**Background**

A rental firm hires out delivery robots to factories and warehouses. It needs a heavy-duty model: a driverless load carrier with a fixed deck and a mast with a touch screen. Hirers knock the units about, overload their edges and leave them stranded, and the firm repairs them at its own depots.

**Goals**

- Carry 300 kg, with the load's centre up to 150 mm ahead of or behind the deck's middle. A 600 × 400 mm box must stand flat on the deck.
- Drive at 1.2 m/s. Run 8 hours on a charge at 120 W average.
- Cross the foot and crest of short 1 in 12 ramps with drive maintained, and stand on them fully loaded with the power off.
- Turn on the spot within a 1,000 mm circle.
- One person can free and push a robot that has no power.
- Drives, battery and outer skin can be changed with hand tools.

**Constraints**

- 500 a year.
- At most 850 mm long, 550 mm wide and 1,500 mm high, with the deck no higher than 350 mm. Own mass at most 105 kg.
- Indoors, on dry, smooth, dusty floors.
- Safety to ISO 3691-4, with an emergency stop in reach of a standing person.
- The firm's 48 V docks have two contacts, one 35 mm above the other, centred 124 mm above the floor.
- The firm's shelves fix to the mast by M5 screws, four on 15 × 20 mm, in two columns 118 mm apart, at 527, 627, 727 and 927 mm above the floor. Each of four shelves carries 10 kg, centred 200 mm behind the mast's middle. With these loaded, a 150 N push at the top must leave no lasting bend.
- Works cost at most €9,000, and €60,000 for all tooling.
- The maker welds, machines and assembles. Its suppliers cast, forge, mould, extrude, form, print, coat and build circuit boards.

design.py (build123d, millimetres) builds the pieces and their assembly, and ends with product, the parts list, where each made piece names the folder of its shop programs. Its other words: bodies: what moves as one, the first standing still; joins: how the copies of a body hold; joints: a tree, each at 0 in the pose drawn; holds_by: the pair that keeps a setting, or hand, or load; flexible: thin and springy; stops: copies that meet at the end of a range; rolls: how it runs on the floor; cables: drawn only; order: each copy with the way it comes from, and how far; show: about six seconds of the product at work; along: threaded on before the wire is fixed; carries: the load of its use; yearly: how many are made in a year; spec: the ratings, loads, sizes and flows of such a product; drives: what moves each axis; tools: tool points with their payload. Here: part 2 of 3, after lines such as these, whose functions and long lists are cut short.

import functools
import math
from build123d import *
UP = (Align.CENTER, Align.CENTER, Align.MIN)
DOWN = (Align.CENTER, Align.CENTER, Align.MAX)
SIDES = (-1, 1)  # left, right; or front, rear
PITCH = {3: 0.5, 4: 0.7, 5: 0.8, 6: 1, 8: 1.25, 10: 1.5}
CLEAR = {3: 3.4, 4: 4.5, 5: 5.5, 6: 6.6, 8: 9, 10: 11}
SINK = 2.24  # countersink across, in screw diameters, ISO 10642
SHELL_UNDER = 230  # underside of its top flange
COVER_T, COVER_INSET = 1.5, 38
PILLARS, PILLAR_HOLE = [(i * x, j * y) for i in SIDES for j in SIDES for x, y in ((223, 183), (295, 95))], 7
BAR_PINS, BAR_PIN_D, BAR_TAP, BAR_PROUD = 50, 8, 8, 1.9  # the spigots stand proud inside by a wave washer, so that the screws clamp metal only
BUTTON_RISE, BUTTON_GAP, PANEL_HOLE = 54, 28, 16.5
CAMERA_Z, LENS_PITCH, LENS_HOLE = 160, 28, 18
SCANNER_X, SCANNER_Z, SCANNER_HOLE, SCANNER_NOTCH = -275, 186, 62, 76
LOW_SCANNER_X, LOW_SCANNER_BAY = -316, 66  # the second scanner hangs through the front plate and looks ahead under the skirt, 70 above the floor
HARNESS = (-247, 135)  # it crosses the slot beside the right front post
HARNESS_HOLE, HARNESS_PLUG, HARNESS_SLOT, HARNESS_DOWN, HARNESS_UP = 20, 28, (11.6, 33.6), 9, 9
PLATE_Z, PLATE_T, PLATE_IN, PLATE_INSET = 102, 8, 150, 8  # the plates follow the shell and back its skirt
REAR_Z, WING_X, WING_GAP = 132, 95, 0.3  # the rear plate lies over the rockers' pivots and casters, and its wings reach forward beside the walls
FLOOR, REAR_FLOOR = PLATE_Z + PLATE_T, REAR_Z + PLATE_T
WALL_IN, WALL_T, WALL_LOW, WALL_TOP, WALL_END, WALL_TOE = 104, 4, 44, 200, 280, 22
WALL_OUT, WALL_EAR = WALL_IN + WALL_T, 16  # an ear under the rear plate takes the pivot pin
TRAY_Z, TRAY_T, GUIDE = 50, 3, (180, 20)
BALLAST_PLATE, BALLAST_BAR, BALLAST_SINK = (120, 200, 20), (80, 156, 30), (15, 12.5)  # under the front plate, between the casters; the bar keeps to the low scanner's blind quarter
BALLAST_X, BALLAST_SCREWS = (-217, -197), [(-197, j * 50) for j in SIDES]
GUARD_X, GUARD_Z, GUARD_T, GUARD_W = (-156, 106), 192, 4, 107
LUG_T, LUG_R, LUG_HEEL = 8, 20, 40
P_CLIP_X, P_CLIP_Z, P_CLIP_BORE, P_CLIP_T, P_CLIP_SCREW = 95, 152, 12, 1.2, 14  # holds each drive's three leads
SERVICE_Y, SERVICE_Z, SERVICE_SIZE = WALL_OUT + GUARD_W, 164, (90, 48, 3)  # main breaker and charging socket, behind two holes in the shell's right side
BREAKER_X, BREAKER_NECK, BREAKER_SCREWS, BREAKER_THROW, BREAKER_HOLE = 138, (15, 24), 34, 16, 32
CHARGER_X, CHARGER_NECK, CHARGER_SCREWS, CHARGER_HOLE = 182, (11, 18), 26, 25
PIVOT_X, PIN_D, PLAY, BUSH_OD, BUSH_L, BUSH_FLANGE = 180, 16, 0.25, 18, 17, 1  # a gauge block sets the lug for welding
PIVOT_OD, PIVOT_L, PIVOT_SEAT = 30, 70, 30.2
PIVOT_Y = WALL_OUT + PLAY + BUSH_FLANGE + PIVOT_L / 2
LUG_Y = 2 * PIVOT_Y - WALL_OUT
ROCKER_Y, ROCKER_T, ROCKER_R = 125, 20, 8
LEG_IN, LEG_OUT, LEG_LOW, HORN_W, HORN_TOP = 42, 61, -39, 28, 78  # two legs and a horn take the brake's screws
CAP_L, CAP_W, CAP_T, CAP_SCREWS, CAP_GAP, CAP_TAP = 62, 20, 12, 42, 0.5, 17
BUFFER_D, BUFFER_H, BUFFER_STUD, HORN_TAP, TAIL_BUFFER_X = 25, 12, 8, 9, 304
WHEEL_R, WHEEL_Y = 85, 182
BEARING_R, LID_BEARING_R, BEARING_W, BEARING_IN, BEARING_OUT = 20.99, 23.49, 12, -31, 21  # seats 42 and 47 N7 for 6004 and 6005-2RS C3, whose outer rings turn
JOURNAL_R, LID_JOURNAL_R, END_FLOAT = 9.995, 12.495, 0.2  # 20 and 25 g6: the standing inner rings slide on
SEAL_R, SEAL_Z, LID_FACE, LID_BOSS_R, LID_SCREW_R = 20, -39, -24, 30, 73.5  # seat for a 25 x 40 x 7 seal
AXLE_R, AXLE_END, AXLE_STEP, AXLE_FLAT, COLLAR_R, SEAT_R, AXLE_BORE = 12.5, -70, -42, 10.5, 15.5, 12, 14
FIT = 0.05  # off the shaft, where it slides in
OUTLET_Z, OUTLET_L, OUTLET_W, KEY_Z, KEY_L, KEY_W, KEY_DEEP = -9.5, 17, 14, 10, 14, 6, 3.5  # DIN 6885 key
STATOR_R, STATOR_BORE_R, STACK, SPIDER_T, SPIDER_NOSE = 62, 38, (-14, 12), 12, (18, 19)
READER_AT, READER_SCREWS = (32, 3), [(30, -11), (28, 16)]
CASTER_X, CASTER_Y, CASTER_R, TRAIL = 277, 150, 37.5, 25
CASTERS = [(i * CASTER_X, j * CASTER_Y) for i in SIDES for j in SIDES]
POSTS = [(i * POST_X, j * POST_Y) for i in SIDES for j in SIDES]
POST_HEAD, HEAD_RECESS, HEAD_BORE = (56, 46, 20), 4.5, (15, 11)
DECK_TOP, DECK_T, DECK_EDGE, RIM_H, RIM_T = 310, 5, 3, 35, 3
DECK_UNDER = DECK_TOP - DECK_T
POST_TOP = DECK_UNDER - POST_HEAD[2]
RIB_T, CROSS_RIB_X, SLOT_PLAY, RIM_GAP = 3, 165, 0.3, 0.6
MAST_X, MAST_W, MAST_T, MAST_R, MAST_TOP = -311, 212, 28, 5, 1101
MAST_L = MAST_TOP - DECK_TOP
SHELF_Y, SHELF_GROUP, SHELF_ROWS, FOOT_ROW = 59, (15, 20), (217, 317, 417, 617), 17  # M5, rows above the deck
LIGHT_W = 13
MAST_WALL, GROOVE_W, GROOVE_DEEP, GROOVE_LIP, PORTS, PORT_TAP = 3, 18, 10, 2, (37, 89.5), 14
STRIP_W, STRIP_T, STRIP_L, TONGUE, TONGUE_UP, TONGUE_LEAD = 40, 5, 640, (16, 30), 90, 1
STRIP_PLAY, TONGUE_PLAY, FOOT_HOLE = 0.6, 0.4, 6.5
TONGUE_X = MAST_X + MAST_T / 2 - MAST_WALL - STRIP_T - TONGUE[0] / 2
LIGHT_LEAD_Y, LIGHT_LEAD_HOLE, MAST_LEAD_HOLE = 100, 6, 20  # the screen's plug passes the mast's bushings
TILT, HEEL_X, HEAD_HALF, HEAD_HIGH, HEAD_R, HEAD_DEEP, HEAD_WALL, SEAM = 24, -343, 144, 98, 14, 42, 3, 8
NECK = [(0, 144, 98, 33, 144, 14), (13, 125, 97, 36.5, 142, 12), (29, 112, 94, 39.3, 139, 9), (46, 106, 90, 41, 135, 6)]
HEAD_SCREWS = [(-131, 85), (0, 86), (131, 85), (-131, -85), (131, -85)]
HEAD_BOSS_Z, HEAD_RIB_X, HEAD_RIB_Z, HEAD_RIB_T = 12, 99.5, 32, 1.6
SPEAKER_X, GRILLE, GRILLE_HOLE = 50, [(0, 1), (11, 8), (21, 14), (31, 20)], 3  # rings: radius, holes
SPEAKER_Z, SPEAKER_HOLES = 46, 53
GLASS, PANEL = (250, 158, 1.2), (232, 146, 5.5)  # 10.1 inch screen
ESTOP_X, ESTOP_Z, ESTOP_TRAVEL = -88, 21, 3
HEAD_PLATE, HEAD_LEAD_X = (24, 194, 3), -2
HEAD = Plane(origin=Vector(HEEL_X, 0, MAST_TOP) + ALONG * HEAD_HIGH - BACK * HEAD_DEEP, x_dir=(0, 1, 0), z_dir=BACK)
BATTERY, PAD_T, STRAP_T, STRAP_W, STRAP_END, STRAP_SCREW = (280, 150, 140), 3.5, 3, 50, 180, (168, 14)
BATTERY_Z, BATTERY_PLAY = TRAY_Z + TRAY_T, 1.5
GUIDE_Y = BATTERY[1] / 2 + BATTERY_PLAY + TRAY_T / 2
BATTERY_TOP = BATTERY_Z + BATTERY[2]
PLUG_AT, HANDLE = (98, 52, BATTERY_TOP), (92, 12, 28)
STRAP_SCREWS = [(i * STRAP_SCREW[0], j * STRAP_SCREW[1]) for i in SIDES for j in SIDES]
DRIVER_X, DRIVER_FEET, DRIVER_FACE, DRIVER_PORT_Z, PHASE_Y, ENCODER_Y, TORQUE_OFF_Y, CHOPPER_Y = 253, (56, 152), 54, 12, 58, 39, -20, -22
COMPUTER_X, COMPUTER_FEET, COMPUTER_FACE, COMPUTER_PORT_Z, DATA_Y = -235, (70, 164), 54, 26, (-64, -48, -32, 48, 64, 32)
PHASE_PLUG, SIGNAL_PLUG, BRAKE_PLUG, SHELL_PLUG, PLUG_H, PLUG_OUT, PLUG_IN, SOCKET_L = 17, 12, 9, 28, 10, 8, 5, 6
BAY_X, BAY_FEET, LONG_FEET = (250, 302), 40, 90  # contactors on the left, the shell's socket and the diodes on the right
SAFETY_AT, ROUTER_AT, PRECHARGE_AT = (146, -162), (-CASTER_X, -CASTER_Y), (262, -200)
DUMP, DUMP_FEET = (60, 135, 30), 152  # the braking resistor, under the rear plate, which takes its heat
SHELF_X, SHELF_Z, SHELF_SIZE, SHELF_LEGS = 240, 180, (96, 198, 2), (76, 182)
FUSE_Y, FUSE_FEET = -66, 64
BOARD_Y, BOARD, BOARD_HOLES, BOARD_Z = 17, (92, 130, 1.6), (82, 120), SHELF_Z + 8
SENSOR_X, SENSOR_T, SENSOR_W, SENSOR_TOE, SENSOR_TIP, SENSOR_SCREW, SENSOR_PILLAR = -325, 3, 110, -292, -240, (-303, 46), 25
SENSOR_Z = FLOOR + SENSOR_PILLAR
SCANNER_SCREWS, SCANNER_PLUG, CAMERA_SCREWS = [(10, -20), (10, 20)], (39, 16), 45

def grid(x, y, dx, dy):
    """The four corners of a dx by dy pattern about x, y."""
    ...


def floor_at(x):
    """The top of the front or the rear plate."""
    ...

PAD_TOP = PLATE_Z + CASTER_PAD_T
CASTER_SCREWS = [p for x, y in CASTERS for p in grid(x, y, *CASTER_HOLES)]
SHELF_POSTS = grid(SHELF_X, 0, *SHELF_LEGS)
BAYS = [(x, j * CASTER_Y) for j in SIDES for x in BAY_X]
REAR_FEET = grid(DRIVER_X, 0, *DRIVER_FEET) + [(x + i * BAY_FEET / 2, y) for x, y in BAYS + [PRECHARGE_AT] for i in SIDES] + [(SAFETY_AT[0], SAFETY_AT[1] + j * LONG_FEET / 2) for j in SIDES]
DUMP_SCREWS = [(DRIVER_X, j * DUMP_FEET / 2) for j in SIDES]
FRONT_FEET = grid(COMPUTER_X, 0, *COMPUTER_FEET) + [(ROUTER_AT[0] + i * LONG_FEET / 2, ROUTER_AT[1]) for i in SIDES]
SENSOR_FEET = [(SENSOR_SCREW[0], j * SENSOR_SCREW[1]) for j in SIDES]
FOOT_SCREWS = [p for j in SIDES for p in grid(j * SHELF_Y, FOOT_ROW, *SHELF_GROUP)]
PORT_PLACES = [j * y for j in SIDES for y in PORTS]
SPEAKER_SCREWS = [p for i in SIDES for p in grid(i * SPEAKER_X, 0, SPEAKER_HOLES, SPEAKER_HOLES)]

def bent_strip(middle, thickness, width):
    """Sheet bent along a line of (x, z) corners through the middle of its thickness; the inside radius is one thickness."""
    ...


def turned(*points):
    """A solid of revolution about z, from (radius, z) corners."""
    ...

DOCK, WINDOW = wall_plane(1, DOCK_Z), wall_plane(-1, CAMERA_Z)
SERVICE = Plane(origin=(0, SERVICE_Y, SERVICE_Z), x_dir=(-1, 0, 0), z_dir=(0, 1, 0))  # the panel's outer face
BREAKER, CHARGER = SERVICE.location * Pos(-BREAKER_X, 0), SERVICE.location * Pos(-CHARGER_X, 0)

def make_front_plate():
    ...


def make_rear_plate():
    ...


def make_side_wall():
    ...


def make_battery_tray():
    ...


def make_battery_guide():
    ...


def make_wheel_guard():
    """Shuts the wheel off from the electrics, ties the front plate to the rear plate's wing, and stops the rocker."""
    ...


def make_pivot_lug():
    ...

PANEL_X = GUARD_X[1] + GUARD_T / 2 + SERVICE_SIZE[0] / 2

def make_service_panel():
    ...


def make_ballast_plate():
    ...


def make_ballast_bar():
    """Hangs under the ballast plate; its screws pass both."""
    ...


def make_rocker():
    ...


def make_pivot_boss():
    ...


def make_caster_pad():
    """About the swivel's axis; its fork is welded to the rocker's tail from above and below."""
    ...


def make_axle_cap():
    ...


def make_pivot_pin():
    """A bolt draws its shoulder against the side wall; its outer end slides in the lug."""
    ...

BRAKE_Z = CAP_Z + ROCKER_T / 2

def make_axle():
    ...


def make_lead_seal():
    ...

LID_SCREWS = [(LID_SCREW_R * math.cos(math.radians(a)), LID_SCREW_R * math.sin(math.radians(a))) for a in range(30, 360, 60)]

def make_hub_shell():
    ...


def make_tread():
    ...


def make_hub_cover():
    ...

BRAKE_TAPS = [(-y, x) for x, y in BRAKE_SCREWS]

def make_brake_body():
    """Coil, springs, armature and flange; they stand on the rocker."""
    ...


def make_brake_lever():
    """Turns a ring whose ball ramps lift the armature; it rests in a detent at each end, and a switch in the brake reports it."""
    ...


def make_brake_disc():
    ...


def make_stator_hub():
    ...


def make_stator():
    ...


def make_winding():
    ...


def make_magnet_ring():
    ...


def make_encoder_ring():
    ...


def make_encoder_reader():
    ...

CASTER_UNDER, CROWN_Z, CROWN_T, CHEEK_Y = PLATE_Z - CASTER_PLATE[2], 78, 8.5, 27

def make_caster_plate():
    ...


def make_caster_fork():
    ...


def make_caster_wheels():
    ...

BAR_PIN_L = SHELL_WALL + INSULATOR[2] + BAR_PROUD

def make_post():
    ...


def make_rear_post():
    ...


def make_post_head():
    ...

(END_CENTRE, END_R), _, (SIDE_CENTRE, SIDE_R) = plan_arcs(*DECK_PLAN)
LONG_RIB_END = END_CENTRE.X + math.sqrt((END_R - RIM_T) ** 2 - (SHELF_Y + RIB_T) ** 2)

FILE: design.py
CROSS_RIB_END = SIDE_CENTRE.Y + math.sqrt((SIDE_R - RIM_T) ** 2 - (CROSS_RIB_X + RIB_T) ** 2)
RIB_LEAD = (HARNESS[0], DECK_UNDER - RIM_H / 2)


def make_long_rib():
    start = TONGUE_X + TONGUE[0] / 2
    with BuildPart() as rib:
        with BuildSketch():
            with Locations((start, 0)):
                Rectangle(LONG_RIB_END - start, RIM_H, align=Align.MIN)
            with GridLocations(2 * CROSS_RIB_X, 0, 2, 1):
                with Locations((0, RIM_H)):
                    Rectangle(RIB_T + SLOT_PLAY, RIM_H + SLOT_PLAY, mode=Mode.SUBTRACT)
            with Locations((HARNESS[0], RIM_H / 2)):
                Circle(HARNESS_HOLE / 2, mode=Mode.SUBTRACT)
        extrude(amount=RIB_T)
    return rib.part


def make_cross_rib():
    with BuildPart() as rib:
        with BuildSketch():
            Rectangle(2 * CROSS_RIB_END, RIM_H, align=(Align.CENTER, Align.MIN))
            with GridLocations(2 * SHELF_Y, 0, 2, 1):
                Rectangle(RIB_T + SLOT_PLAY, RIM_H + SLOT_PLAY, mode=Mode.SUBTRACT)
        extrude(amount=RIB_T)
    return rib.part


def make_mast_tongue():
    with BuildPart() as tongue:
        with Locations((0, 0, TONGUE_UP)):
            Box(*TONGUE, TONGUE_UP + DECK_T + RIM_H, align=DOWN)
        chamfer(tongue.edges().group_by(Axis.Z)[-1], TONGUE_LEAD)
        with Locations(Plane.YZ):
            with Locations(*grid(0, FOOT_ROW, *SHELF_GROUP)):
                Hole(2.5)
    return tongue.part


# ---- Mast


def mast_section():
    """The extruded section: a cable way in the middle, two rooms with channels for the nut strips and ribs for the tongues, and a T-groove in each edge."""
    inner, edge, channel, lip = MAST_T / 2 - MAST_WALL, MAST_W / 2, STRIP_W / 2 + STRIP_PLAY, 2.5
    with BuildSketch(mode=Mode.PRIVATE) as rooms:
        Rectangle(2 * inner, 2 * (edge - GROOVE_DEEP - MAST_WALL))
        for j in SIDES:
            with Locations((0, j * (SHELF_Y - channel - MAST_WALL / 2))):
                Rectangle(MAST_T, MAST_WALL, mode=Mode.SUBTRACT)
            with Locations((inner, j * (SHELF_Y + channel + lip / 2))):
                Rectangle(2 * (STRIP_T + STRIP_PLAY + lip), lip, mode=Mode.SUBTRACT)
            with Locations(*[(inner - STRIP_T - STRIP_PLAY - lip / 2, j * SHELF_Y + i * (channel - 1.5)) for i in SIDES]):
                Rectangle(lip, 5, mode=Mode.SUBTRACT)
            with Locations(*[(inner - STRIP_T - TONGUE[0] - TONGUE_PLAY, j * SHELF_Y + i * TONGUE[1] / 3) for i in SIDES]):
                Rectangle(MAST_WALL, 4, align=(Align.MAX, Align.CENTER), mode=Mode.SUBTRACT)
        with Locations(*[(0, y) for y in PORT_PLACES]):
            Circle(4.8, mode=Mode.SUBTRACT)
    with BuildSketch(mode=Mode.PRIVATE) as section:
        RectangleRounded(MAST_T, MAST_W, MAST_R)
        add(rooms.sketch, mode=Mode.SUBTRACT)
        with GridLocations(0, 2 * edge, 1, 2):
            Rectangle(LIGHT_W, 2 * GROOVE_DEEP, mode=Mode.SUBTRACT)
        with GridLocations(0, 2 * edge - GROOVE_DEEP - GROOVE_LIP, 1, 2):
            Rectangle(GROOVE_W, GROOVE_DEEP - GROOVE_LIP, mode=Mode.SUBTRACT)
        with Locations(*[(0, y) for y in PORT_PLACES]):
            Circle((5 - PITCH[5]) / 2, mode=Mode.SUBTRACT)
    return section.sketch.face()


MAST_HOLES = [(*p, CLEAR[5]) for j in SIDES for z in SHELF_ROWS for p in grid(j * SHELF_Y, z, *SHELF_GROUP)] + [(*p, FOOT_HOLE) for p in FOOT_SCREWS]


def make_mast():
    with BuildPart() as mast:
        extrude(mast_section(), amount=MAST_L, dir=(0, 0, 1))
        for y, z, d in MAST_HOLES:
            with Locations(Plane.YZ.offset(MAST_T / 2).location * Pos(y, z)):
                Hole(d / 2, MAST_WALL + 1)
        with Locations(*[(0, y, MAST_L) for y in PORT_PLACES]):
            Hole(2.5, PORT_TAP)
    return mast.part


STRIP_TAPS = [p for z in SHELF_ROWS for p in grid(0, z, *SHELF_GROUP)]


def make_nut_strip():
    with BuildPart() as strip:
        with BuildSketch() as outline:
            Rectangle(STRIP_W, STRIP_L, align=(Align.CENTER, Align.MIN))
            chamfer(outline.vertices(), 2)
            with Locations(*grid(0, FOOT_ROW, *SHELF_GROUP)):
                Circle(FOOT_HOLE / 2, mode=Mode.SUBTRACT)
            with Locations(*STRIP_TAPS):
                Circle(2.5, mode=Mode.SUBTRACT)
        extrude(amount=STRIP_T)
    return strip.part


def diffuser_outline(wall=1.5, play=0.35):
    face, foot, under, floor = LIGHT_W / 2 - play, GROOVE_W / 2 - play, -GROOVE_LIP - play, play - GROOVE_DEEP
    half = [(face, 0), (face, under), (foot, under), (foot, floor), (foot - wall, floor), (foot - wall, under - wall), (face - wall, under - wall), (face - wall, -wall)]
    return half + [(-x, y) for x, y in reversed(half)]


DIFFUSER_L = MAST_L - 0.6  # room to grow when warm


def make_diffuser():
    with BuildPart() as diffuser:
        with BuildSketch():
            Polygon(*diffuser_outline(), align=None)
        extrude(amount=DIFFUSER_L, dir=(0, 0, 1))
    return diffuser.part


# ---- Head


def head_ring(z, inset):
    with BuildSketch(Plane.XY.offset(z), mode=Mode.PRIVATE) as ring:
        RectangleRounded(2 * (HEAD_HALF - inset), 2 * (HEAD_HIGH - inset), HEAD_R - inset)
    return ring.sketch.face()


def neck_ring(behind, low_half, top_y, top_z, top_half, radius, wall):
    """One section of the neck, drawn in by wall. Its lower edge lies on the mast's top, or on the floor inside."""
    share = behind / NECK[-1][0]
    low = HEAD.to_local_coords(Vector(HEEL_X + behind - wall * (0.2 + 0.65 * share), 0, MAST_TOP + wall))
    top = Vector(0, top_y - wall * (1 - 0.6 * share), top_z - wall * (0.3 + 0.65 * share))
    side = wall * (1.15 if 0 < share < 1 else 1)
    high = (top - low).length
    with BuildSketch(Plane(origin=low, x_dir=(1, 0, 0), z_dir=Vector(1, 0, 0).cross(top - low)), mode=Mode.PRIVATE) as ring:
        Polygon((side - low_half, 0), (low_half - side, 0), (top_half - side, high), (side - top_half, high), align=None)
        fillet(ring.vertices(), radius - wall)
    return ring.sketch.face()


@functools.cache
def head_body(wall=0, start=SEAM):
    """The head behind the seam, drawn in by wall: a rim round the screen, and a neck that flows into the mast."""
    rings = [neck_ring(*row, wall) for row in NECK]
    with BuildPart(mode=Mode.PRIVATE) as body:
        loft([head_ring(start, wall - 1), rings[0]], ruled=True)
        loft(rings)
    return body.part


def back_z(y):
    """How far the outside of the head's back lies behind the screen's face."""
    low = HEAD.to_local_coords(Vector(HEEL_X + NECK[-1][0], 0, MAST_TOP))
    return low.Z + (y - low.Y) * (NECK[-1][3] - low.Z) / (NECK[-1][2] - low.Y)


def cone(radius, low, high, draft=0.5):
    """A boss or core pin that is radius at z = low and widens toward z = high."""
    return turned((0, low), (radius, low), (radius + abs(high - low) * math.tan(math.radians(draft)), high), (0, high))


def head_screw_wells():
    with BuildPart(mode=Mode.PRIVATE) as wells:
        with Locations(*HEAD_SCREWS):
            add(cone(3.1, HEAD_BOSS_Z + 2.5, 2 * HEAD_DEEP))
    return wells.part


@functools.cache
def head_moulding():
    """The head shell as it leaves the mould."""
    seat = SPEAKER_Z + 0.8
    with BuildPart(mode=Mode.PRIVATE) as inside:
        with Locations(*HEAD_SCREWS):
            add(cone(5, HEAD_BOSS_Z, 2 * HEAD_DEEP))
        with Locations(*SPEAKER_SCREWS):
            add(cone(3, seat, 2 * HEAD_DEEP))
        with BuildSketch(Plane.XY.offset(HEAD_RIB_Z)):  # two ribs tie the floor, beside the head plate, to the back
            with GridLocations(2 * HEAD_RIB_X, 0, 2, 1):
                Rectangle(HEAD_RIB_T, 2 * HEAD_HIGH)
        extrude(amount=2 * HEAD_DEEP - HEAD_RIB_Z, taper=-0.5)
        add(head_body(HEAD_WALL / 2), mode=Mode.INTERSECT)
    with BuildPart(mode=Mode.PRIVATE) as shell:
        add(head_body())
        add(head_body(HEAD_WALL, SEAM - 1), mode=Mode.SUBTRACT)
        extrude(head_ring(SEAM, HEAD_WALL / 2 - 1), amount=2, both=True, mode=Mode.SUBTRACT)  # step for the bezel's lip
        add(inside.part)
        add(head_screw_wells(), mode=Mode.SUBTRACT)
        with Locations(*[(x, y, HEAD_BOSS_Z) for x, y in HEAD_SCREWS]):
            Hole(CLEAR[3] / 2, 3)
        for x, y in SPEAKER_SCREWS:
            with Locations((x, y)):
                add(cone(1.05, back_z(y) - HEAD_WALL, seat - 1, 0.3), mode=Mode.SUBTRACT)
        with BuildSketch(Plane.XY.offset(seat)):
            with GridLocations(2 * SPEAKER_X, 0, 2, 1):
                for radius, count in GRILLE:
                    with PolarLocations(radius, count):
                        Circle(GRILLE_HOLE / 2)
        extrude(amount=HEAD_DEEP, mode=Mode.SUBTRACT)
    return shell.part


def head_seat(x, y):
    """A place on the head's underside, in the head's coordinates, with z pointing down."""
    return HEAD.location.inverse() * Location((x, y, MAST_TOP), (180, 0, 0))


RIM_LEAN = math.atan(1 / (NECK[0][3] - SEAM))
ESTOP = Plane(origin=(ESTOP_X, HEAD_HIGH + 1 - (ESTOP_Z - SEAM) * math.tan(RIM_LEAN), ESTOP_Z), x_dir=(1, 0, 0), z_dir=(0, math.cos(RIM_LEAN), math.sin(RIM_LEAN)))
HEAD_DRILLED = [(head_seat(MAST_X, y), CLEAR[5]) for y in PORT_PLACES] + [(head_seat(MAST_X + HEAD_LEAD_X, 0), MAST_LEAD_HOLE + 2), (ESTOP.location, PANEL_HOLE)]


def make_head_shell():
    with BuildPart() as shell:
        add(head_moulding())
        for place, d in HEAD_DRILLED:
            with Locations(place):
                Hole(d / 2, HEAD_WALL + 0.5)
    return shell.part


def bezel_body():
    with BuildPart(mode=Mode.PRIVATE) as body:
        loft([head_ring(0, -0.7), head_ring(SEAM, -1)], ruled=True)
        fillet(body.edges().group_by(Axis.Z)[0], 3)
    return body.part


def make_bezel():
    with BuildPart() as bezel:
        add(bezel_body())
        extrude(head_ring(SEAM, HEAD_WALL / 2 - 0.85), amount=1.8)  # lip
        loft([head_ring(HEAD_WALL, HEAD_WALL - 0.8), head_ring(SEAM + 2, HEAD_WALL - 1)], ruled=True, mode=Mode.SUBTRACT)
        with Locations(*HEAD_SCREWS):
            add(cone(4, HEAD_BOSS_Z, HEAD_WALL - 1))
            with Locations((0, 0, HEAD_BOSS_Z)):
                Hole(2, HEAD_BOSS_Z - HEAD_WALL)  # for an M3 heat-set insert
        with BuildSketch():
            RectangleRounded(GLASS[0] + 0.6, GLASS[1] + 0.6, 6.3)
        extrude(amount=GLASS[2], mode=Mode.SUBTRACT)
        with BuildSketch():
            RectangleRounded(PANEL[0] + 2, PANEL[1] + 2, 2)
        extrude(amount=SEAM, mode=Mode.SUBTRACT)
    return bezel.part


def make_head_plate():
    with BuildPart() as plate:
        with BuildSketch():
            with Locations((-4.5, 0)):
                RectangleRounded(*HEAD_PLATE[:2], 4)
            with Locations(*[(0, y) for y in PORT_PLACES]):
                Circle(CLEAR[5] / 2, mode=Mode.SUBTRACT)
            with Locations((HEAD_LEAD_X, 0)):
                Circle(MAST_LEAD_HOLE / 2 + HEAD_PLATE[2])
                Circle(MAST_LEAD_HOLE / 2, mode=Mode.SUBTRACT)
        extrude(amount=HEAD_PLATE[2])
    return plate.part


# ---- Carriers for the electrics

STRAP_LEG, STRAP_TOP = BATTERY[0] / 2 + BATTERY_PLAY + STRAP_T / 2, BATTERY_TOP + PAD_T + STRAP_T / 2 - FLOOR
STRAP_FRONT, STRAP_REAR = ([(i * STRAP_END, floor_at(i) - FLOOR + STRAP_T / 2), (i * STRAP_LEG, floor_at(i) - FLOOR + STRAP_T / 2), (i * STRAP_LEG, STRAP_TOP)] for i in SIDES)
STRAP_LINE = STRAP_FRONT + STRAP_REAR[::-1]


def make_battery_strap():
    with BuildPart() as strap:
        add(bent_strip(STRAP_LINE, STRAP_T, STRAP_W))
        with Locations(*STRAP_SCREWS):
            Hole(CLEAR[6] / 2)
    return strap.part


PAD, PAD_X = (50, STRAP_W - 4, 5), 108  # squeezed by 30%, near the strap's legs


def make_battery_pad():
    with BuildPart() as pad:
        Box(*PAD, align=UP)
    return pad.part


BOARD_POSTS = grid(0, BOARD_Y, *BOARD_HOLES)
FUSE_SCREWS = [(i * FUSE_FEET / 2, FUSE_Y) for i in SIDES]
CLINCH_HOLES = [(*p, 4.2) for p in BOARD_POSTS] + [(*p, 5.4) for p in FUSE_SCREWS]  # standoffs, nuts


def make_electronics_tray():
    with BuildPart() as tray:
        with BuildSketch():
            RectangleRounded(*SHELF_SIZE[:2], 5)
            for x, y, d in CLINCH_HOLES + [(*p, CLEAR[5]) for p in grid(0, 0, *SHELF_LEGS)]:
                with Locations((x, y)):
                    Circle(d / 2, mode=Mode.SUBTRACT)
            with Locations((0, BOARD_Y)):
                with GridLocations(0, 18, 1, 5):
                    SlotOverall(60, 6, mode=Mode.SUBTRACT)  # air for the driver
        extrude(amount=SHELF_SIZE[2])
    return tray.part


def make_interface_board():
    with BuildPart() as board:
        with BuildSketch():
            Rectangle(*BOARD[:2])
            with GridLocations(*BOARD_HOLES, 2, 2):
                Circle(1.6, mode=Mode.SUBTRACT)
        extrude(amount=BOARD[2])
    return board.part


SENSOR_HIGH = SCANNER_Z - SENSOR_Z - SENSOR_T / 2
SLOT_SCANNER_SCREWS, LOW_SCANNER_SCREWS = ([(middle + i * x, y) for x, y in SCANNER_SCREWS] for i, middle in zip(SIDES, (SCANNER_X, LOW_SCANNER_X)))
SENSOR_LINE = [(SENSOR_TOE, SENSOR_T / 2), (SENSOR_X + SENSOR_T / 2, SENSOR_T / 2), (SENSOR_X + SENSOR_T / 2, SENSOR_HIGH), (SENSOR_TIP, SENSOR_HIGH)]


def make_sensor_bracket():
    """One scanner stands on its top, the other hangs under its foot, and the camera sits on its web."""
    with BuildPart() as bracket:
        add(bent_strip(SENSOR_LINE, SENSOR_T, SENSOR_W))
        with Locations(*SENSOR_FEET):
            Hole(CLEAR[5] / 2, 2 * SENSOR_T)
        with Locations(*LOW_SCANNER_SCREWS):
            Hole(CLEAR[3] / 2, 2 * SENSOR_T)
        with Locations((0, 0, SENSOR_HIGH)):
            with Locations(*SENSOR_FEET):
                Hole(5.5, SENSOR_T)  # the screwdriver passes here
            with Locations(*LOW_SCANNER_SCREWS):
                Hole(4, SENSOR_T)  # and here
            with Locations(*SLOT_SCANNER_SCREWS):
                Hole(CLEAR[3] / 2, SENSOR_T)
        with Locations(Plane.YZ.offset(SENSOR_X)):
            with Locations((0, CAMERA_Z - SENSOR_Z)):
                Hole(8, 2 * SENSOR_T)  # the camera's plug
                with GridLocations(CAMERA_SCREWS, 0, 2, 1):
                    Hole(CLEAR[3] / 2, 2 * SENSOR_T)
    return bracket.part


# ---- Bought units

FOOT_T = 3


def cased_unit(size, base, feet, sockets=(), studs=(), fins=0):
    """A case on a base with M4 holes; sockets are (x, y, z, length, width, height), studs stand on top."""
    with BuildPart() as unit:
        with BuildSketch():
            RectangleRounded(*base, 3)
            with Locations(*feet):
                Circle(CLEAR[4] / 2, mode=Mode.SUBTRACT)
        extrude(amount=FOOT_T)
        with BuildSketch():
            RectangleRounded(*size[:2], 2.5)
        extrude(amount=size[2])
        if fins:
            with Locations((0, 0, size[2])):
                with GridLocations(0, size[1] / (fins + 1), 1, fins):
                    Box(size[0], 5, 10, mode=Mode.SUBTRACT)
        for x, y, z, *box in sockets:
            with Locations((x, y, z)):
                Box(*box)
        for x, y in studs:
            with Locations((x, y, size[2])):
                Cylinder(5, 4, align=UP)
                Cylinder(2.5, 8, align=UP)
    return unit.part


def pair(pitch):
    return [(-pitch / 2, 0), (pitch / 2, 0)]


def plug(width, grip=0.04):
    """A keyed plug whose nose points down into its socket."""
    with BuildPart() as body:
        with BuildSketch():
            RectangleRounded(PLUG_H, width, 1.5)
        extrude(amount=PLUG_OUT)
        with BuildSketch() as nose:
            Rectangle(PLUG_H - 3 + grip, width - 3 + grip)
            chamfer(nose.vertices().group_by(Axis.X)[-1], 2)  # the key
        extrude(amount=-PLUG_IN)
    return body.part


def with_sockets(case, places):
    with BuildPart() as unit:
        add(case)
        for place, width in places:
            with Locations(place):
                Box(PLUG_H + 1, width + 1, SOCKET_L, align=DOWN)
                add(plug(width, 0), mode=Mode.SUBTRACT)
    return unit.part


def socket_at(x, y, z):
    return Plane(origin=(x, y, z), x_dir=(0, 0, 1), z_dir=(math.copysign(1, x), 0, 0)).location


def make_harness_socket():
    """Snaps into the cover from below; z = 0 is the cover's underside."""
    ear = HARNESS_SLOT[1] / 2 - 0.3
    with BuildPart() as housing:
        with Locations((0, 0, -HARNESS_DOWN)):
            Box(PLUG_H + 1, HARNESS_PLUG + 1, HARNESS_DOWN + HARNESS_UP, align=UP)
        Box(HARNESS_SLOT[0] + 4, HARNESS_PLUG - 4, 1.5, align=DOWN)  # flange
        with BuildSketch(Plane.YZ) as ears:
            Polygon((HARNESS_PLUG / 2, HARNESS_UP), (ear - 0.4, HARNESS_UP), (ear + 0.9, COVER_T + 0.3), (ear, COVER_T + 0.3), (ear, -3), (ear - 1, -3), (ear - 1, HARNESS_UP - 1.5),
                    (HARNESS_PLUG / 2, HARNESS_UP - 1.5), align=None)
            mirror(about=Plane.YZ)
        extrude(ears.sketch, amount=3, both=True)
    return with_sockets(housing.part, [(Pos(0, 0, HARNESS_UP), HARNESS_PLUG)])


PHASE_SOCKETS, SIGNAL_SOCKETS = ([socket_at(-DRIVER_FACE, y, DRIVER_PORT_Z) for y in places] for places in ((-PHASE_Y, PHASE_Y), (-ENCODER_Y, ENCODER_Y, TORQUE_OFF_Y)))
DATA_SOCKETS = [socket_at(COMPUTER_FACE, y, COMPUTER_PORT_Z) for y in DATA_Y]


def make_motor_driver():
    terminals = [(52, y, DRIVER_PORT_Z, 8, wide, high) for y, wide, high in ((-54, 28, 14), (CHOPPER_Y, 16, 12), (54, 26, 10))]  # supply; braking resistor; CAN and logic supply
    case = cased_unit((96, 140, 31), (96, 162), grid(0, 0, *DRIVER_FEET), terminals, fins=11)
    return with_sockets(case, [(place, PHASE_PLUG) for place in PHASE_SOCKETS] + [(place, SIGNAL_PLUG) for place in SIGNAL_SOCKETS])


def make_computer():
    return with_sockets(cased_unit((96, 150, 45), (96, 174), grid(0, 0, *COMPUTER_FEET), fins=13), [(place, SIGNAL_PLUG) for place in DATA_SOCKETS])


def make_contactor():
    return cased_unit((30, 44, 50), (50, 44), pair(BAY_FEET), [(0, -25, 30, 12, 6, 8)], [(0, -12), (0, 12)])


def make_precharge_resistor():
    return cased_unit((28, 16, 15), (50, 16), pair(BAY_FEET), [(x, y, 17, 3, 1, 6) for x, y in pair(16)])


def make_braking_resistor():
    return cased_unit(DUMP, (DUMP[0], DUMP_FEET + 13), [(0, y) for _, y in DUMP_SCREWS], [(DUMP[0] / 2, -CHOPPER_Y, DUMP[2] / 2, 8, 10, 10)])


def make_charge_diodes():
    return cased_unit((30, 44, 24), (50, 44), pair(BAY_FEET), studs=[(0, y) for y in (-14, 0, 14)])


SHELL_MOUTH = Location((0, 12, 30), 90)
BRAKE_MOUTHS = [Pos(28, -j * 10, 56) for j in SIDES]


def make_shell_socket():
    return with_sockets(cased_unit((30, 44, 24), (50, 44), pair(BAY_FEET), [(0, -15, 27, 20, 8, 6)], [(-8, -2), (8, -2)]), [(SHELL_MOUTH, SHELL_PLUG)])


def make_safety_relay():
    case = cased_unit((76, 45, 50), (100, 45), pair(LONG_FEET), [(x, 0, 53, 14, 36, 6) for x in (-26, 0)])
    return with_sockets(case, [(place, BRAKE_PLUG) for place in BRAKE_MOUTHS])


BREAKER_PIVOT, BREAKER_SEAT, BREAKER_DEEP = -1, 3, 40  # the rocker's axis under the panel's face, and the floor that it tips on


def make_breaker_body():
    behind = -SERVICE_SIZE[2]
    with BuildPart() as body:
        with Locations((0, 0, behind)):
            Box(19, 42, BREAKER_DEEP, align=DOWN)
            Box(*BREAKER_NECK, -behind + 1, align=UP)
            with GridLocations(0, BREAKER_SCREWS, 1, 2):
                Hole(1.5, 7)
        with Locations((0, 0, BREAKER_PIVOT - BREAKER_SEAT - FIT)):
            Box(BREAKER_NECK[0] - 2.6, BREAKER_NECK[1] - 2, 10, align=UP, mode=Mode.SUBTRACT)
        with Locations((0, 0, BREAKER_PIVOT)):
            Cylinder(1.05, BREAKER_NECK[0], rotation=(0, 90, 0), mode=Mode.SUBTRACT)
        with Locations((0, 0, behind - BREAKER_DEEP)):
            with GridLocations(0, 24, 1, 2):
                Cylinder(2.5, 8, align=DOWN)
    return body.part


def make_breaker_rocker():
    half, turn = 9, BREAKER_THROW / 2
    ridge = -BREAKER_SEAT / math.cos(math.radians(turn))
    ends = ridge + half * math.tan(math.radians(turn))
    with BuildPart() as rocker:
        with BuildSketch(Plane.YZ):
            Polygon((0, ridge), (half, ends), (half, 3.5), (0, 2.5), (-half, 3.5), (-half, ends), align=None, rotation=-turn)
        extrude(amount=BREAKER_NECK[0] / 2 - 1.5, both=True)
        Cylinder(1, BREAKER_NECK[0] - 0.4, rotation=(0, 90, 0))
    return rocker.part


def make_charging_socket():
    with BuildPart() as socket:
        with BuildSketch():
            RectangleRounded(16, 34, 4)
            with GridLocations(0, CHARGER_SCREWS, 1, 2):
                Circle(CLEAR[3] / 2, mode=Mode.SUBTRACT)
        extrude(amount=2)
        Box(*CHARGER_NECK, 12, align=DOWN)
        with Locations((0, 0, 2)):
            Box(CHARGER_NECK[0] - 3, CHARGER_NECK[1] - 3, 9, align=DOWN, mode=Mode.SUBTRACT)
        with GridLocations(0, 7.2, 1, 2):
            Cylinder(1.75, 17, align=DOWN)
        with Locations((3.5, 0, -12)):
            Box(2, 3, 3, align=DOWN)  # tags of the pilot switch
    return socket.part


def make_router():
    return cased_unit((78, 50, 26), (100, 50), pair(LONG_FEET), [(0, 10, 29, 16, 14, 6), (-28, -18, 50, 9, 9, 50), (28, -18, 50, 9, 9, 50)])


def make_fuse_holder():
    return cased_unit((52, 22, 18), (74, 22), pair(FUSE_FEET), studs=pair(30))


def make_battery():
    x, y, _ = PLUG_AT
    with BuildPart() as battery:
        Box(*BATTERY, align=UP)
        fillet(battery.edges(), 4)
        with Locations((x - 24, y, BATTERY[2])):
            Box(48, 37, 16, align=UP)  # two-pole socket
        with Locations((x, y, BATTERY[2] + 8)):
            Box(24, 30, 10, mode=Mode.SUBTRACT)
        with Locations((x, -y, BATTERY[2])):
            Cylinder(7, 6, align=UP)  # CAN socket of its management board
        with Locations(*[(0, j * y, BATTERY[2]) for j in SIDES]):
            Box(*HANDLE, align=UP)
            Box(HANDLE[0] - 12, HANDLE[1], HANDLE[2] - 6, align=UP, mode=Mode.SUBTRACT)
    return battery.part


def make_battery_plug():
    with BuildPart() as plug:
        with Locations((21, 0, 8.2)):
            Box(42, 37, 15.6)
        with Locations((-5.5, 0, 8)):
            Box(11, 30.04, 10.04)
    return plug.part


def make_scanner():
    """Its field lies about -x; the blind quarter faces +x."""
    with BuildPart() as scanner:
        add(turned((0, 0), (32, 0), (32, 42), (27, 44), (27, 54), (24, 76), (25, 76), (25, 80), (0, 81)))
        with Locations((0, *SCANNER_PLUG)):
            Box(12, 10, 12, align=(Align.CENTER, Align.MAX, Align.CENTER))
        with Locations(*SCANNER_SCREWS):
            Hole(1.5, 7)
    return scanner.part


def make_camera():
    with BuildPart() as camera:
        with BuildSketch():
            SlotOverall(90, 25)
        extrude(amount=24)
        with Locations((0, 0, 24)):
            with GridLocations(LENS_PITCH, 0, 3, 1):
                Cylinder(6, 2, align=UP)
        Box(10, 6, 8, align=DOWN)
        with GridLocations(CAMERA_SCREWS, 0, 2, 1):
            Hole(1.5, 7)
    return camera.part


SCREEN_MOUTH = Pos(0, -47, GLASS[2] + PANEL[2] + 5 + SOCKET_L)


def make_screen():
    with BuildPart() as screen:
        with BuildSketch():
            RectangleRounded(*GLASS[:2], 6)
        extrude(amount=GLASS[2])
        with Locations((0, 0, GLASS[2])):
            Box(*PANEL, align=UP)
            with Locations((0, -47, PANEL[2])):
                Box(110, 38, 5, align=UP)  # its computer and amplifier
                with GridLocations(80, 0, 2, 1):
                    Box(14, 8, 10, align=UP)
    return with_sockets(screen.part, [(SCREEN_MOUTH, SIGNAL_PLUG)])


SPEAKER_CUT, SPEAKER_TRAY, SPEAKER_MAGNET = 61, 19, 45


def make_speaker_frame():
    a, b = SPEAKER_CUT / 2 - 1.5, SPEAKER_MAGNET / 2 + 3
    with BuildPart() as frame:
        add(turned((0, -SPEAKER_TRAY), (b, -SPEAKER_TRAY), (a + 0.9, 0), (a + 0.9, 0.8), (a, 0.8), (b - 0.9, 0.8 - SPEAKER_TRAY), (0, 0.8 - SPEAKER_TRAY)))
        with PolarLocations((a + b) / 2, 4):
            with Locations((0, 0, -SPEAKER_TRAY / 2)):
                Box(12, 24, 9, mode=Mode.SUBTRACT)
        with BuildSketch():
            RectangleRounded(64, 64, 5.5)
            Circle(a, mode=Mode.SUBTRACT)
            with GridLocations(SPEAKER_HOLES, SPEAKER_HOLES, 2, 2):
                Circle(1.8, mode=Mode.SUBTRACT)
        extrude(amount=0.8)
        with Locations((0, 0, -SPEAKER_TRAY)):
            Cylinder(SPEAKER_MAGNET / 2, 14, align=DOWN)
            with Locations((0, -b, 0)):
                Box(10, 8, 1.5, align=DOWN)  # solder tags
    return frame.part


def make_speaker_cone():
    line = [(30.5, 0.8), (28.5, 0.8), (26, 2.6), (23.5, 0.8), (9.5, -15.5), (6, -13), (0, -12.3)]
    return turned(*line, *[(r, z + 0.5) for r, z in reversed(line)])


def make_stop_body():
    with BuildPart() as body:
        add(turned((0, 0), (6.7, 0), (6.7, 6), (12, 6), (13, 5), (13, 0), (8, 0), (8, -9.5), (7.5, -9.5), (7.5, -28), (0, -28)))
        with Locations((0, 0, -28)):
            with GridLocations(7, 7, 2, 2):
                Box(2.8, 0.5, 6, align=DOWN)  # tabs of the two contacts
    return body.part


def make_stop_head():
    with BuildPart() as head:
        with Locations((0, 0, 6 + ESTOP_TRAVEL)):
            Cylinder(15.5, 8, align=UP)
        fillet(head.edges().group_by(Axis.Z)[-1], 4)
        with Locations((0, 0, ESTOP_TRAVEL + 0.5)):
            Cylinder(6.6, 7, align=UP)
    return head.part


def make_push_button():
    with BuildPart() as button:
        add(turned((0, 2.3), (6, 2.3), (6, 1), (6.3, 1), (6.3, 2), (8.5, 2), (9.5, 1), (9.5, 0), (8, 0), (8, -15), (7, -15), (7, -26), (0, -26)))
        with Locations((0, 0, -26)):
            with GridLocations(6, 0, 2, 1):
                Box(0.5, 2.8, 5, align=DOWN)
    return button.part


def make_dock_sensor():
    return turned((0, 2.5), (4.5, 2.5), (7, 1.5), (7, 0), (6, 0), (6, -20), (0, -20))


def make_light_strip():
    with BuildPart() as strip:
        Box(10, 2, MAST_L - 30, align=(Align.CENTER, Align.MIN, Align.MIN))
        Box(8, 4.5, 11, align=(Align.CENTER, Align.MIN, Align.MIN))  # push-in terminals
    return strip.part

# ---- Standard parts


def socket_screw(d, length, head, key, deep):
    """A shank down from z = 0 under the head's (radius, z) corners, with a hexagon socket."""
    with BuildPart() as screw:
        add(turned((0, -length), (d / 2 - 0.4, -length), (d / 2, 0.4 - length), *head, (0, head[-1][1])))
        with BuildSketch(Plane.XY.offset(head[-1][1])):
            RegularPolygon(key / 2, 6, major_radius=False)
        extrude(amount=-deep, mode=Mode.SUBTRACT)
    return screw.part


def cap_screw(d, length):  # ISO 4762
    across, key = {3: (5.5, 2.5), 4: (7, 3), 5: (8.5, 4), 6: (10, 5), 8: (13, 6), 10: (16, 8)}[d]
    return socket_screw(d, length, [(d / 2, 0), (across / 2, 0), (across / 2, 0.9 * d), (across / 2 - 0.1 * d, d)], key, d / 2)


def button_screw(d, length):  # ISO 7380
    across, key = {3: (5.7, 2), 4: (7.6, 2.5), 5: (9.5, 3), 6: (10.5, 4)}[d]
    return socket_screw(d, length, [(d / 2, 0), (across / 2, 0), (across / 2, 0.08 * d), (0.4 * across, 0.36 * d), (0.4 * d, 0.55 * d)], key, 0.35 * d)


def sunk_screw(d, length):  # ISO 10642
    return socket_screw(d, length, [(d / 2, (1 - SINK) * d / 2), (SINK * d / 2, 0)], 0.6 * d, 0.38 * d)


def make_tapping_screw():
    with BuildPart() as screw:
        add(turned((0, -6.5), (0.3, -6.5), (1.45, -3.8), (1.45, 0), (2.75, 0), (2.75, 1.4), (1.8, 2.4), (0, 2.4)))
        with Locations((0, 0, 2.4)):
            Box(2.8, 0.6, 2.4, mode=Mode.SUBTRACT)
            Box(0.6, 2.8, 2.4, mode=Mode.SUBTRACT)
    return screw.part


def hexagon(flats, high, bore):
    with BuildPart() as nut:
        with BuildSketch():
            RegularPolygon(flats / 2, 6, major_radius=False)
            Circle(bore / 2, mode=Mode.SUBTRACT)
        extrude(amount=high)
    return nut.part


def hex_bolt(d, length):  # ISO 4017
    flats, high = {8: (13, 5.3), 10: (16, 6.4)}[d]
    with BuildPart() as bolt:
        with BuildSketch():
            RegularPolygon(flats / 2, 6, major_radius=False)
        extrude(amount=high)
        add(turned((0, 0), (d / 2, 0), (d / 2, 0.6 - length), (d / 2 - 0.6, -length), (0, -length)))
    return bolt.part


def make_wave_washer():  # DIN 137 B 8, 3 high when free
    sheet = 0.8
    wave = (BAR_PROUD - sheet) / 2
    inner, outer = (Edge.make_spline([(r * math.cos(math.radians(a)), r * math.sin(math.radians(a)), wave + wave * math.cos(math.radians(3 * a))) for a in range(0, 360, 10)], periodic=True)
                    for r in (4.2, 7.5))
    with BuildPart() as washer:
        extrude(Face.make_surface_from_curves(inner, outer), amount=sheet, dir=(0, 0, 1))
    return washer.part


def ring(bore, outside, high):
    return turned((bore / 2, 0), (outside / 2, 0), (outside / 2, high), (bore / 2, high))


def pillar(d, length):  # male-female hexagon standoff
    with BuildPart() as standoff:
        with BuildSketch():
            RegularPolygon({5: 8, 6: 10}[d] / 2, 6, major_radius=False)
        extrude(amount=length)
        Cylinder(d / 2, 8, align=DOWN)
        with Locations((0, 0, length)):
            Hole(d / 2, 12)
    return standoff.part


def snap_bushing(hole, panel):
    r, bore, tip = hole / 2, hole / 2 - (1.5 if hole > 10 else 1), -panel - 2.8
    with BuildPart() as bushing:
        add(turned((bore, 1.6), (r + 1.2, 1.6), (r + 1.6, 1), (r + 1.6, 0), (r - 0.05, 0), (r - 0.05, -panel - 0.3), (r + 0.4, -panel - 0.3), (r - 0.4, tip), (bore, tip)))
        with Locations((0, 0, -1)):
            with PolarLocations(r, 4):
                Box(4, 1, -tip, align=DOWN, mode=Mode.SUBTRACT)  # slits between its four fingers
    return bushing.part


def make_p_clip():
    r, bend, end = (P_CLIP_BORE + P_CLIP_T) / 2, 1 + P_CLIP_T / 2, P_CLIP_SCREW + 5  # to the middle of the band
    axis, upper = r + P_CLIP_T / 2, 1.5 * P_CLIP_T
    fall = math.degrees(math.asin((axis - upper - bend) / (r + bend)))
    knee = (r + bend) * math.cos(math.radians(fall))
    with BuildPart() as clip:
        with BuildSketch(Plane.XZ):
            with BuildLine():
                CenterArc((0, axis), r, -90, -270 - fall)
                CenterArc((knee, upper + bend), bend, 180 - fall, 90 + fall)
            trace(line_width=P_CLIP_T)
            Rectangle(knee, P_CLIP_T, align=Align.MIN)
            with Locations((knee, 0)):
                Rectangle(end - knee, 2 * P_CLIP_T, align=Align.MIN)  # both legs, drawn together
        extrude(amount=5, both=True)
        with Locations((P_CLIP_SCREW, 0)):
            Hole(2.2)
    return clip.part


def bearing_outer(inner, r):  # 2RS: outer ring, balls and seals, round an inner ring of that radius
    return turned((inner + 0.1, 0.3), (r - 3, 0.3), (r - 3, 0), (r - 0.3, 0), (r, 0.3), (r, 11.7), (r - 0.3, 12), (r - 3, 12), (r - 3, 11.7), (inner + 0.1, 11.7))


def make_seal():
    return turned((19.5, 0), (SEAL_R, 0.7), (SEAL_R, 6.3), (19.5, 7), (18, 7), (18, 2), (14.5, 2), (14.9, 6.6), (14.1, 6.6), (LID_JOURNAL_R, 5), (13.9, 2), (14, 0))


def make_bush():
    return turned((8, BUSH_FLANGE), (12, BUSH_FLANGE), (12, 0), (9, 0), (9, BUSH_FLANGE - BUSH_L + 0.8), (8.5, BUSH_FLANGE - BUSH_L), (8, BUSH_FLANGE - BUSH_L))


def make_key():
    with BuildPart() as key:
        with BuildSketch():
            SlotOverall(KEY_L, KEY_W)
        extrude(amount=KEY_W)
        chamfer(key.edges().group_by(Axis.Z)[0] + key.edges().group_by(Axis.Z)[-1], 0.3)
    return key.part


def make_buffer():
    return turned((0, -BUFFER_STUD), (3, -BUFFER_STUD), (3, 0), (BUFFER_D / 2, 0), (BUFFER_D / 2, BUFFER_H - 1), (BUFFER_D / 2 - 1, BUFFER_H), (0, BUFFER_H))


def make_clinch_nut():
    return turned((2, -0.9), (2.7, -0.9), (2.7, 0), (3.95, 0), (3.95, 2), (2, 2))


def make_ring_terminal():
    with BuildPart() as terminal:
        with BuildSketch():
            Circle(4.75)
            Rectangle(8.1, 4.76, align=(Align.MIN, Align.CENTER))
            Circle(2.15, mode=Mode.SUBTRACT)
        extrude(amount=1)
        with BuildSketch(Plane.YZ.offset(7.5)):
            with Locations((0, 2.8)):
                Circle(2.8)
                Circle(1.8, mode=Mode.SUBTRACT)
        extrude(amount=6.2)
    return terminal.part


def make_terminal_sleeve():
    with BuildPart() as sleeve:
        with BuildSketch(Plane.YZ.offset(8.3)):
            with Locations((0, 2.8)):
                Circle(3.35)
                Circle(2.83, mode=Mode.SUBTRACT)
        extrude(amount=13.5)
    return sleeve.part


# ---- Places

UPRIGHT, FLIPPED = Rot(90, 0, 0), Rot(180, 0, 0)
HUBS = [Plane(origin=(0, j * WHEEL_Y, WHEEL_R), x_dir=(0, 0, -1), z_dir=(0, j, 0)).location for j in SIDES]
LEVERS = [hub * Rot(0, 0, 90 - 90 * j) for hub, j in zip(HUBS, SIDES)]  # both point forward
SCANNERS = [Location((SCANNER_X, 0, SCANNER_Z), 180), Pos(LOW_SCANNER_X, 0, SENSOR_Z) * FLIPPED]  # the one in the slot watches flanks and rear, the low one the way ahead
SWIVELS = [Location((x, y, 0), (0, 0, 0 if x > 0 else 180)) for x, y in CASTERS]
PADS = [Pos(CASTER_X, -CASTER_Y, PAD_TOP) * FLIPPED, Pos(CASTER_X, CASTER_Y, PLATE_Z)]
SAFETY, SHELL_SOCKET = Location((*SAFETY_AT, REAR_FLOOR), 90), Pos(*BAYS[2], REAR_FLOOR)
SPEAKERS = [HEAD.location * Pos(i * SPEAKER_X, 0, SPEAKER_Z) for i in SIDES]
MAST_EDGES = [Location((MAST_X, j * MAST_W / 2, DECK_TOP), (0, 0, 90 - 90 * j)) for j in SIDES]
MAST_BACK = MAST_X + MAST_T / 2
SHELF_TOP, BOARD_TOP = SHELF_Z + SHELF_SIZE[2], BOARD_Z + BOARD[2]
BEHIND_BARS = DOCK.location * Pos(0, 0, -BAR_PIN_L)
P_CLIPS = [Plane(origin=(P_CLIP_X, j * WALL_IN, P_CLIP_Z), x_dir=(0, 0, 1), z_dir=(0, -j, 0)).location for j in SIDES]
LEAD_SCREWS = (0, 1)  # the two bar screws that hold a ring terminal, which points to the middle


def facing(x, y, z, way):
    """A place whose z points along way."""
    return Plane(origin=(x, y, z), z_dir=way).location


if __name__ == "__main__":
    once = functools.cache(lambda make, *sizes: make(*sizes))
    assembly = Compound(children=[
        Pos(0, 0, TRAY_Z) * make_battery_tray(),  # Battery tray-1
        *[Pos(0, j * GUIDE_Y + TRAY_T / 2, BATTERY_Z) * UPRIGHT * once(make_battery_guide) for j in SIDES],  # Battery guide
        *[Pos(0, y, 0) * UPRIGHT * once(make_side_wall) for y in (-WALL_IN, WALL_OUT)],  # Side wall
        Pos(0, 0, PLATE_Z) * make_front_plate(),  # Front plate-1
        Pos(0, 0, REAR_Z) * make_rear_plate(),  # Rear plate-1
        *[Pos(0, j * (WALL_OUT + GUARD_W / 2), GUARD_Z) * once(make_wheel_guard) for j in SIDES],  # Wheel guard
        *[Pos(PIVOT_X, y, WHEEL_R) * UPRIGHT * once(make_pivot_lug) for y in (-LUG_Y, LUG_Y + LUG_T)],  # Pivot lug
        SERVICE.location * Pos(-PANEL_X, 0, -SERVICE_SIZE[2]) * make_service_panel(),  # Service panel-1
        Pos(BALLAST_X[0], 0, PLATE_Z) * make_ballast_plate(),  # Ballast plate-1
        Pos(BALLAST_X[1], 0, PLATE_Z - BALLAST_PLATE[2]) * make_ballast_bar(),  # Ballast bar-1
        *[Pos(x, y, PLATE_Z - BALLAST_PLATE[2] - BALLAST_BAR[2] + BALLAST_SINK[1]) * FLIPPED * once(cap_screw, 8, 45) for x, y in BALLAST_SCREWS],  # Ballast screw
        *[Pos(0, j * ROCKER_Y + ROCKER_T / 2, WHEEL_R) * UPRIGHT * once(make_rocker) for j in SIDES],  # Rocker
        *[Pos(PIVOT_X, j * PIVOT_Y, WHEEL_R) * UPRIGHT * once(make_pivot_boss) for j in SIDES],  # Pivot boss
        *[at * once(make_caster_pad) for at in PADS],  # Caster pad
        *[facing(PIVOT_X, j * PIVOT_Y + i * PIVOT_L / 2, WHEEL_R, (0, i, 0)) * once(make_bush) for j in SIDES for i in SIDES],  # Pivot bush
        *[facing(PIVOT_X, j * WALL_OUT, WHEEL_R, (0, -j, 0)) * once(make_pivot_pin) for j in SIDES],  # Pivot pin
        *[facing(PIVOT_X, j * WALL_IN, WHEEL_R, (0, -j, 0)) * once(ring, 8.4, 24, 2) for j in SIDES],  # Pivot washer
        *[facing(PIVOT_X, j * (WALL_IN - 2), WHEEL_R, (0, -j, 0)) * once(hex_bolt, 8, 16) for j in SIDES],  # Pivot bolt
        *[Pos(0, j * ROCKER_Y, WHEEL_R - AXLE_FLAT - CAP_T) * once(make_axle_cap) for j in SIDES],  # Axle cap
        *[Pos(i * CAP_SCREWS / 2, j * ROCKER_Y, WHEEL_R - AXLE_FLAT - CAP_T) * FLIPPED * once(cap_screw, 8, 25) for j in SIDES for i in SIDES],  # Cap screw
        *[Pos(x, j * y, z) * once(make_buffer) for j in SIDES for x, y, z in ((0, ROCKER_Y, WHEEL_R + HORN_TOP), (TAIL_BUFFER_X, CASTER_Y, PAD_TOP))],  # Buffer
        *[hub * once(make_brake_body) for hub in HUBS],  # Brake body
        *[hub * once(make_brake_disc) for hub in HUBS],  # Brake disc
        *[at * once(make_brake_lever) for at in LEVERS],  # Brake lever
        *[hub * Pos(x, y, BRAKE_Z - ROCKER_T) * FLIPPED * once(cap_screw, 5, 30) for hub in HUBS for x, y in BRAKE_TAPS],  # Brake screw
        *[hub * once(make_axle) for hub in HUBS],  # Axle
        *[hub * once(make_lead_seal) for hub in HUBS],  # Lead seal
        *[hub * Pos(SEAT_R - KEY_DEEP, 0, KEY_Z) * Rot(0, 90, 0) * once(make_key) for hub in HUBS],  # Key
        *[hub * once(make_stator_hub) for hub in HUBS],  # Stator hub
        *[hub * once(make_stator) for hub in HUBS],  # Stator
        *[hub * end * once(make_winding) for hub in HUBS for end in (Location(), Pos(0, 0, sum(STACK)) * FLIPPED)],  # Winding
        *[hub * once(make_encoder_reader) for hub in HUBS],  # Encoder reader
        *[hub * Pos(x, y, SPIDER_T + 1.6) * once(button_screw, 3, 8) for hub in HUBS for x, y in READER_SCREWS],  # Reader screw
        *[hub * once(make_hub_shell) for hub in HUBS],  # Hub shell
        *[hub * once(make_tread) for hub in HUBS],  # Tread
        *[hub * once(make_magnet_ring) for hub in HUBS],  # Magnet ring
        *[hub * once(make_encoder_ring) for hub in HUBS],  # Encoder ring
        *[hub * once(make_hub_cover) for hub in HUBS],  # Hub cover
        *[hub * Pos(0, 0, BEARING_OUT) * once(ring, 20, 27, BEARING_W) for hub in HUBS],  # Bearing inner ring
        *[hub * Pos(0, 0, BEARING_OUT) * once(bearing_outer, 13.5, 21) for hub in HUBS],  # Bearing outer ring
        *[hub * Pos(0, 0, BEARING_IN) * once(ring, 25, 32, BEARING_W) for hub in HUBS],  # Cover bearing inner ring
        *[hub * Pos(0, 0, BEARING_IN) * once(bearing_outer, 16, 23.5) for hub in HUBS],  # Cover bearing outer ring
        *[hub * Pos(0, 0, SEAL_Z) * once(make_seal) for hub in HUBS],  # Shaft seal
        *[hub * Pos(x, y, LID_FACE) * FLIPPED * once(button_screw, 4, 12) for hub in HUBS for x, y in LID_SCREWS],  # Hub screw
        *[at * once(make_p_clip) for at in P_CLIPS],  # Lead clip
        *[at * Pos(P_CLIP_SCREW, 0, 2 * P_CLIP_T) * once(ring, 4.3, 9, 0.8) for at in P_CLIPS],  # Clip washer
        *[at * Pos(P_CLIP_SCREW, 0, 2 * P_CLIP_T + 0.8) * once(cap_screw, 4, 8) for at in P_CLIPS],  # Clip screw
        *[at * once(make_caster_plate) for at in SWIVELS],  # Caster plate
        *[at * once(make_caster_fork) for at in SWIVELS],  # Caster fork
        *[at * Pos(TRAIL, 0, CASTER_R) * UPRIGHT * once(make_caster_wheels) for at in SWIVELS],  # Caster wheels
        *[Pos(x, y, CASTER_UNDER) * FLIPPED * once(hex_bolt, 8, 12) for x, y in CASTER_SCREWS],  # Caster bolt
        *[Pos(x, y, FLOOR) * once(make_post) for x, y in POSTS[:2]],  # Post
        *[Pos(x, y, REAR_FLOOR) * once(make_rear_post) for x, y in POSTS[2:]],  # Rear post
        *[Pos(x, y, floor_at(x) - PLATE_T - 2.5) * once(ring, 10.5, 30, 2.5) for x, y in POSTS],  # Post washer
        *[Pos(x, y, floor_at(x) - PLATE_T - 2.5) * FLIPPED * once(hex_bolt, 10, 25) for x, y in POSTS],  # Post bolt
        *[Pos(x, y, DECK_UNDER - HEAD_BORE[1]) * once(cap_screw, 8, 25) for x, y in POSTS],  # Post screw
        *[Pos(x, y, POST_TOP) * once(make_post_head) for x, y in POSTS],  # Post head
        *[Pos(x, y, FLOOR) * once(pillar, 6, SHELL_UNDER - FLOOR) for x, y in PILLARS[:4]],  # Cover pillar
        *[Pos(x, y, REAR_FLOOR) * once(pillar, 6, SHELL_UNDER - REAR_FLOOR) for x, y in PILLARS[4:]],  # Rear pillar
        Pos(0, 0, BATTERY_Z) * make_battery(),  # Battery-1
        Pos(*PLUG_AT) * make_battery_plug(),  # Battery plug-1
        *[Pos(i * PAD_X, 0, BATTERY_TOP + PAD_T - PAD[2]) * once(make_battery_pad) for i in SIDES],  # Battery pad
        Pos(0, 0, FLOOR) * make_battery_strap(),  # Battery strap-1
        *[Pos(x, y, floor_at(x) + STRAP_T) * once(cap_screw, 6, 10) for x, y in STRAP_SCREWS],  # Strap screw
        Pos(DRIVER_X, 0, REAR_FLOOR) * make_motor_driver(),  # Motor driver-1
        *[Pos(DRIVER_X, 0, REAR_FLOOR) * place * once(plug, PHASE_PLUG) for place in PHASE_SOCKETS],  # Phase plug
        *[Pos(DRIVER_X, 0, REAR_FLOOR) * place * once(plug, SIGNAL_PLUG) for place in SIGNAL_SOCKETS],  # Signal plug
        *[Pos(COMPUTER_X, 0, FLOOR) * place * once(plug, SIGNAL_PLUG) for place in DATA_SOCKETS],  # Signal plug
        HEAD.location * SCREEN_MOUTH * once(plug, SIGNAL_PLUG),  # Signal plug-10
        *[Pos(x, y, REAR_FLOOR) * once(make_contactor) for x, y in BAYS[:2]],  # Contactor
        Pos(*PRECHARGE_AT, REAR_FLOOR) * make_precharge_resistor(),  # Precharge resistor-1
        Pos(DRIVER_X, 0, REAR_Z) * FLIPPED * make_braking_resistor(),  # Braking resistor-1
        *[Pos(x, y, REAR_Z - FOOT_T) * FLIPPED * once(cap_screw, 4, 10) for x, y in DUMP_SCREWS],  # Resistor screw
        SHELL_SOCKET * make_shell_socket(),  # Shell socket-1
        SHELL_SOCKET * SHELL_MOUTH * plug(SHELL_PLUG),  # Shell plug-1
        Pos(*BAYS[3], REAR_FLOOR) * make_charge_diodes(),  # Charge diodes-1
        Pos(COMPUTER_X, 0, FLOOR) * make_computer(),  # Computer-1
        SAFETY * make_safety_relay(),  # Safety relay-1
        *[SAFETY * place * once(plug, BRAKE_PLUG) for place in BRAKE_MOUTHS],  # Brake plug
        Pos(*ROUTER_AT, FLOOR) * make_router(),  # Router-1
        BREAKER * make_breaker_body(),  # Breaker body-1
        BREAKER * Pos(0, 0, BREAKER_PIVOT) * make_breaker_rocker(),  # Breaker rocker-1
        CHARGER * make_charging_socket(),  # Charging socket-1
        *[at * Pos(0, j * pitch / 2, z) * once(button_screw, 3, 8) for at, pitch, z in ((BREAKER, BREAKER_SCREWS, 0), (CHARGER, CHARGER_SCREWS, 2)) for j in SIDES],  # Panel screw
        *[Pos(x, y, floor_at(x) + FOOT_T) * once(cap_screw, 4, 10) for x, y in REAR_FEET + FRONT_FEET],  # Unit screw
        *[Pos(x, y, REAR_FLOOR) * once(pillar, 5, SHELF_Z - REAR_FLOOR) for x, y in SHELF_POSTS],  # Tray pillar
        Pos(SHELF_X, 0, SHELF_Z) * make_electronics_tray(),  # Electronics tray-1
        *[Pos(x, y, SHELF_TOP) * once(button_screw, 5, 10) for x, y in SHELF_POSTS],  # Tray screw
        *[Pos(x, y, FLOOR) * once(pillar, 5, SENSOR_PILLAR) for x, y in SENSOR_FEET],  # Sensor pillar
        *[Pos(x, y, SENSOR_Z + SENSOR_T) * once(button_screw, 5, 10) for x, y in SENSOR_FEET],  # Tray screw
        *[Pos(SHELF_X + x, y, SHELF_Z) * once(ring, 3, 4.2, BOARD_Z - SHELF_Z) for x, y in BOARD_POSTS],  # Board standoff
        Pos(SHELF_X, BOARD_Y, BOARD_Z) * make_interface_board(),  # Interface board-1
        *[Pos(SHELF_X + x, y, BOARD_TOP) * once(button_screw, 3, 8) for x, y in BOARD_POSTS],  # Small screw
        *[at * Pos(x, y, -SENSOR_T) * FLIPPED * once(button_screw, 3, 8) for at in SCANNERS for x, y in SCANNER_SCREWS],  # Small screw
        *[facing(SENSOR_X + SENSOR_T, j * CAMERA_SCREWS / 2, CAMERA_Z, (1, 0, 0)) * once(button_screw, 3, 8) for j in SIDES],  # Small screw
        *[Pos(SHELF_X + x, y, SHELF_Z) * FLIPPED * once(make_clinch_nut) for x, y in FUSE_SCREWS],  # Clinch nut
        Pos(SHELF_X, FUSE_Y, SHELF_TOP) * make_fuse_holder(),  # Fuse holder-1
        *[Pos(SHELF_X + x, y, SHELF_TOP + FOOT_T) * once(cap_screw, 4, 8) for x, y in FUSE_SCREWS],  # Fuse screw
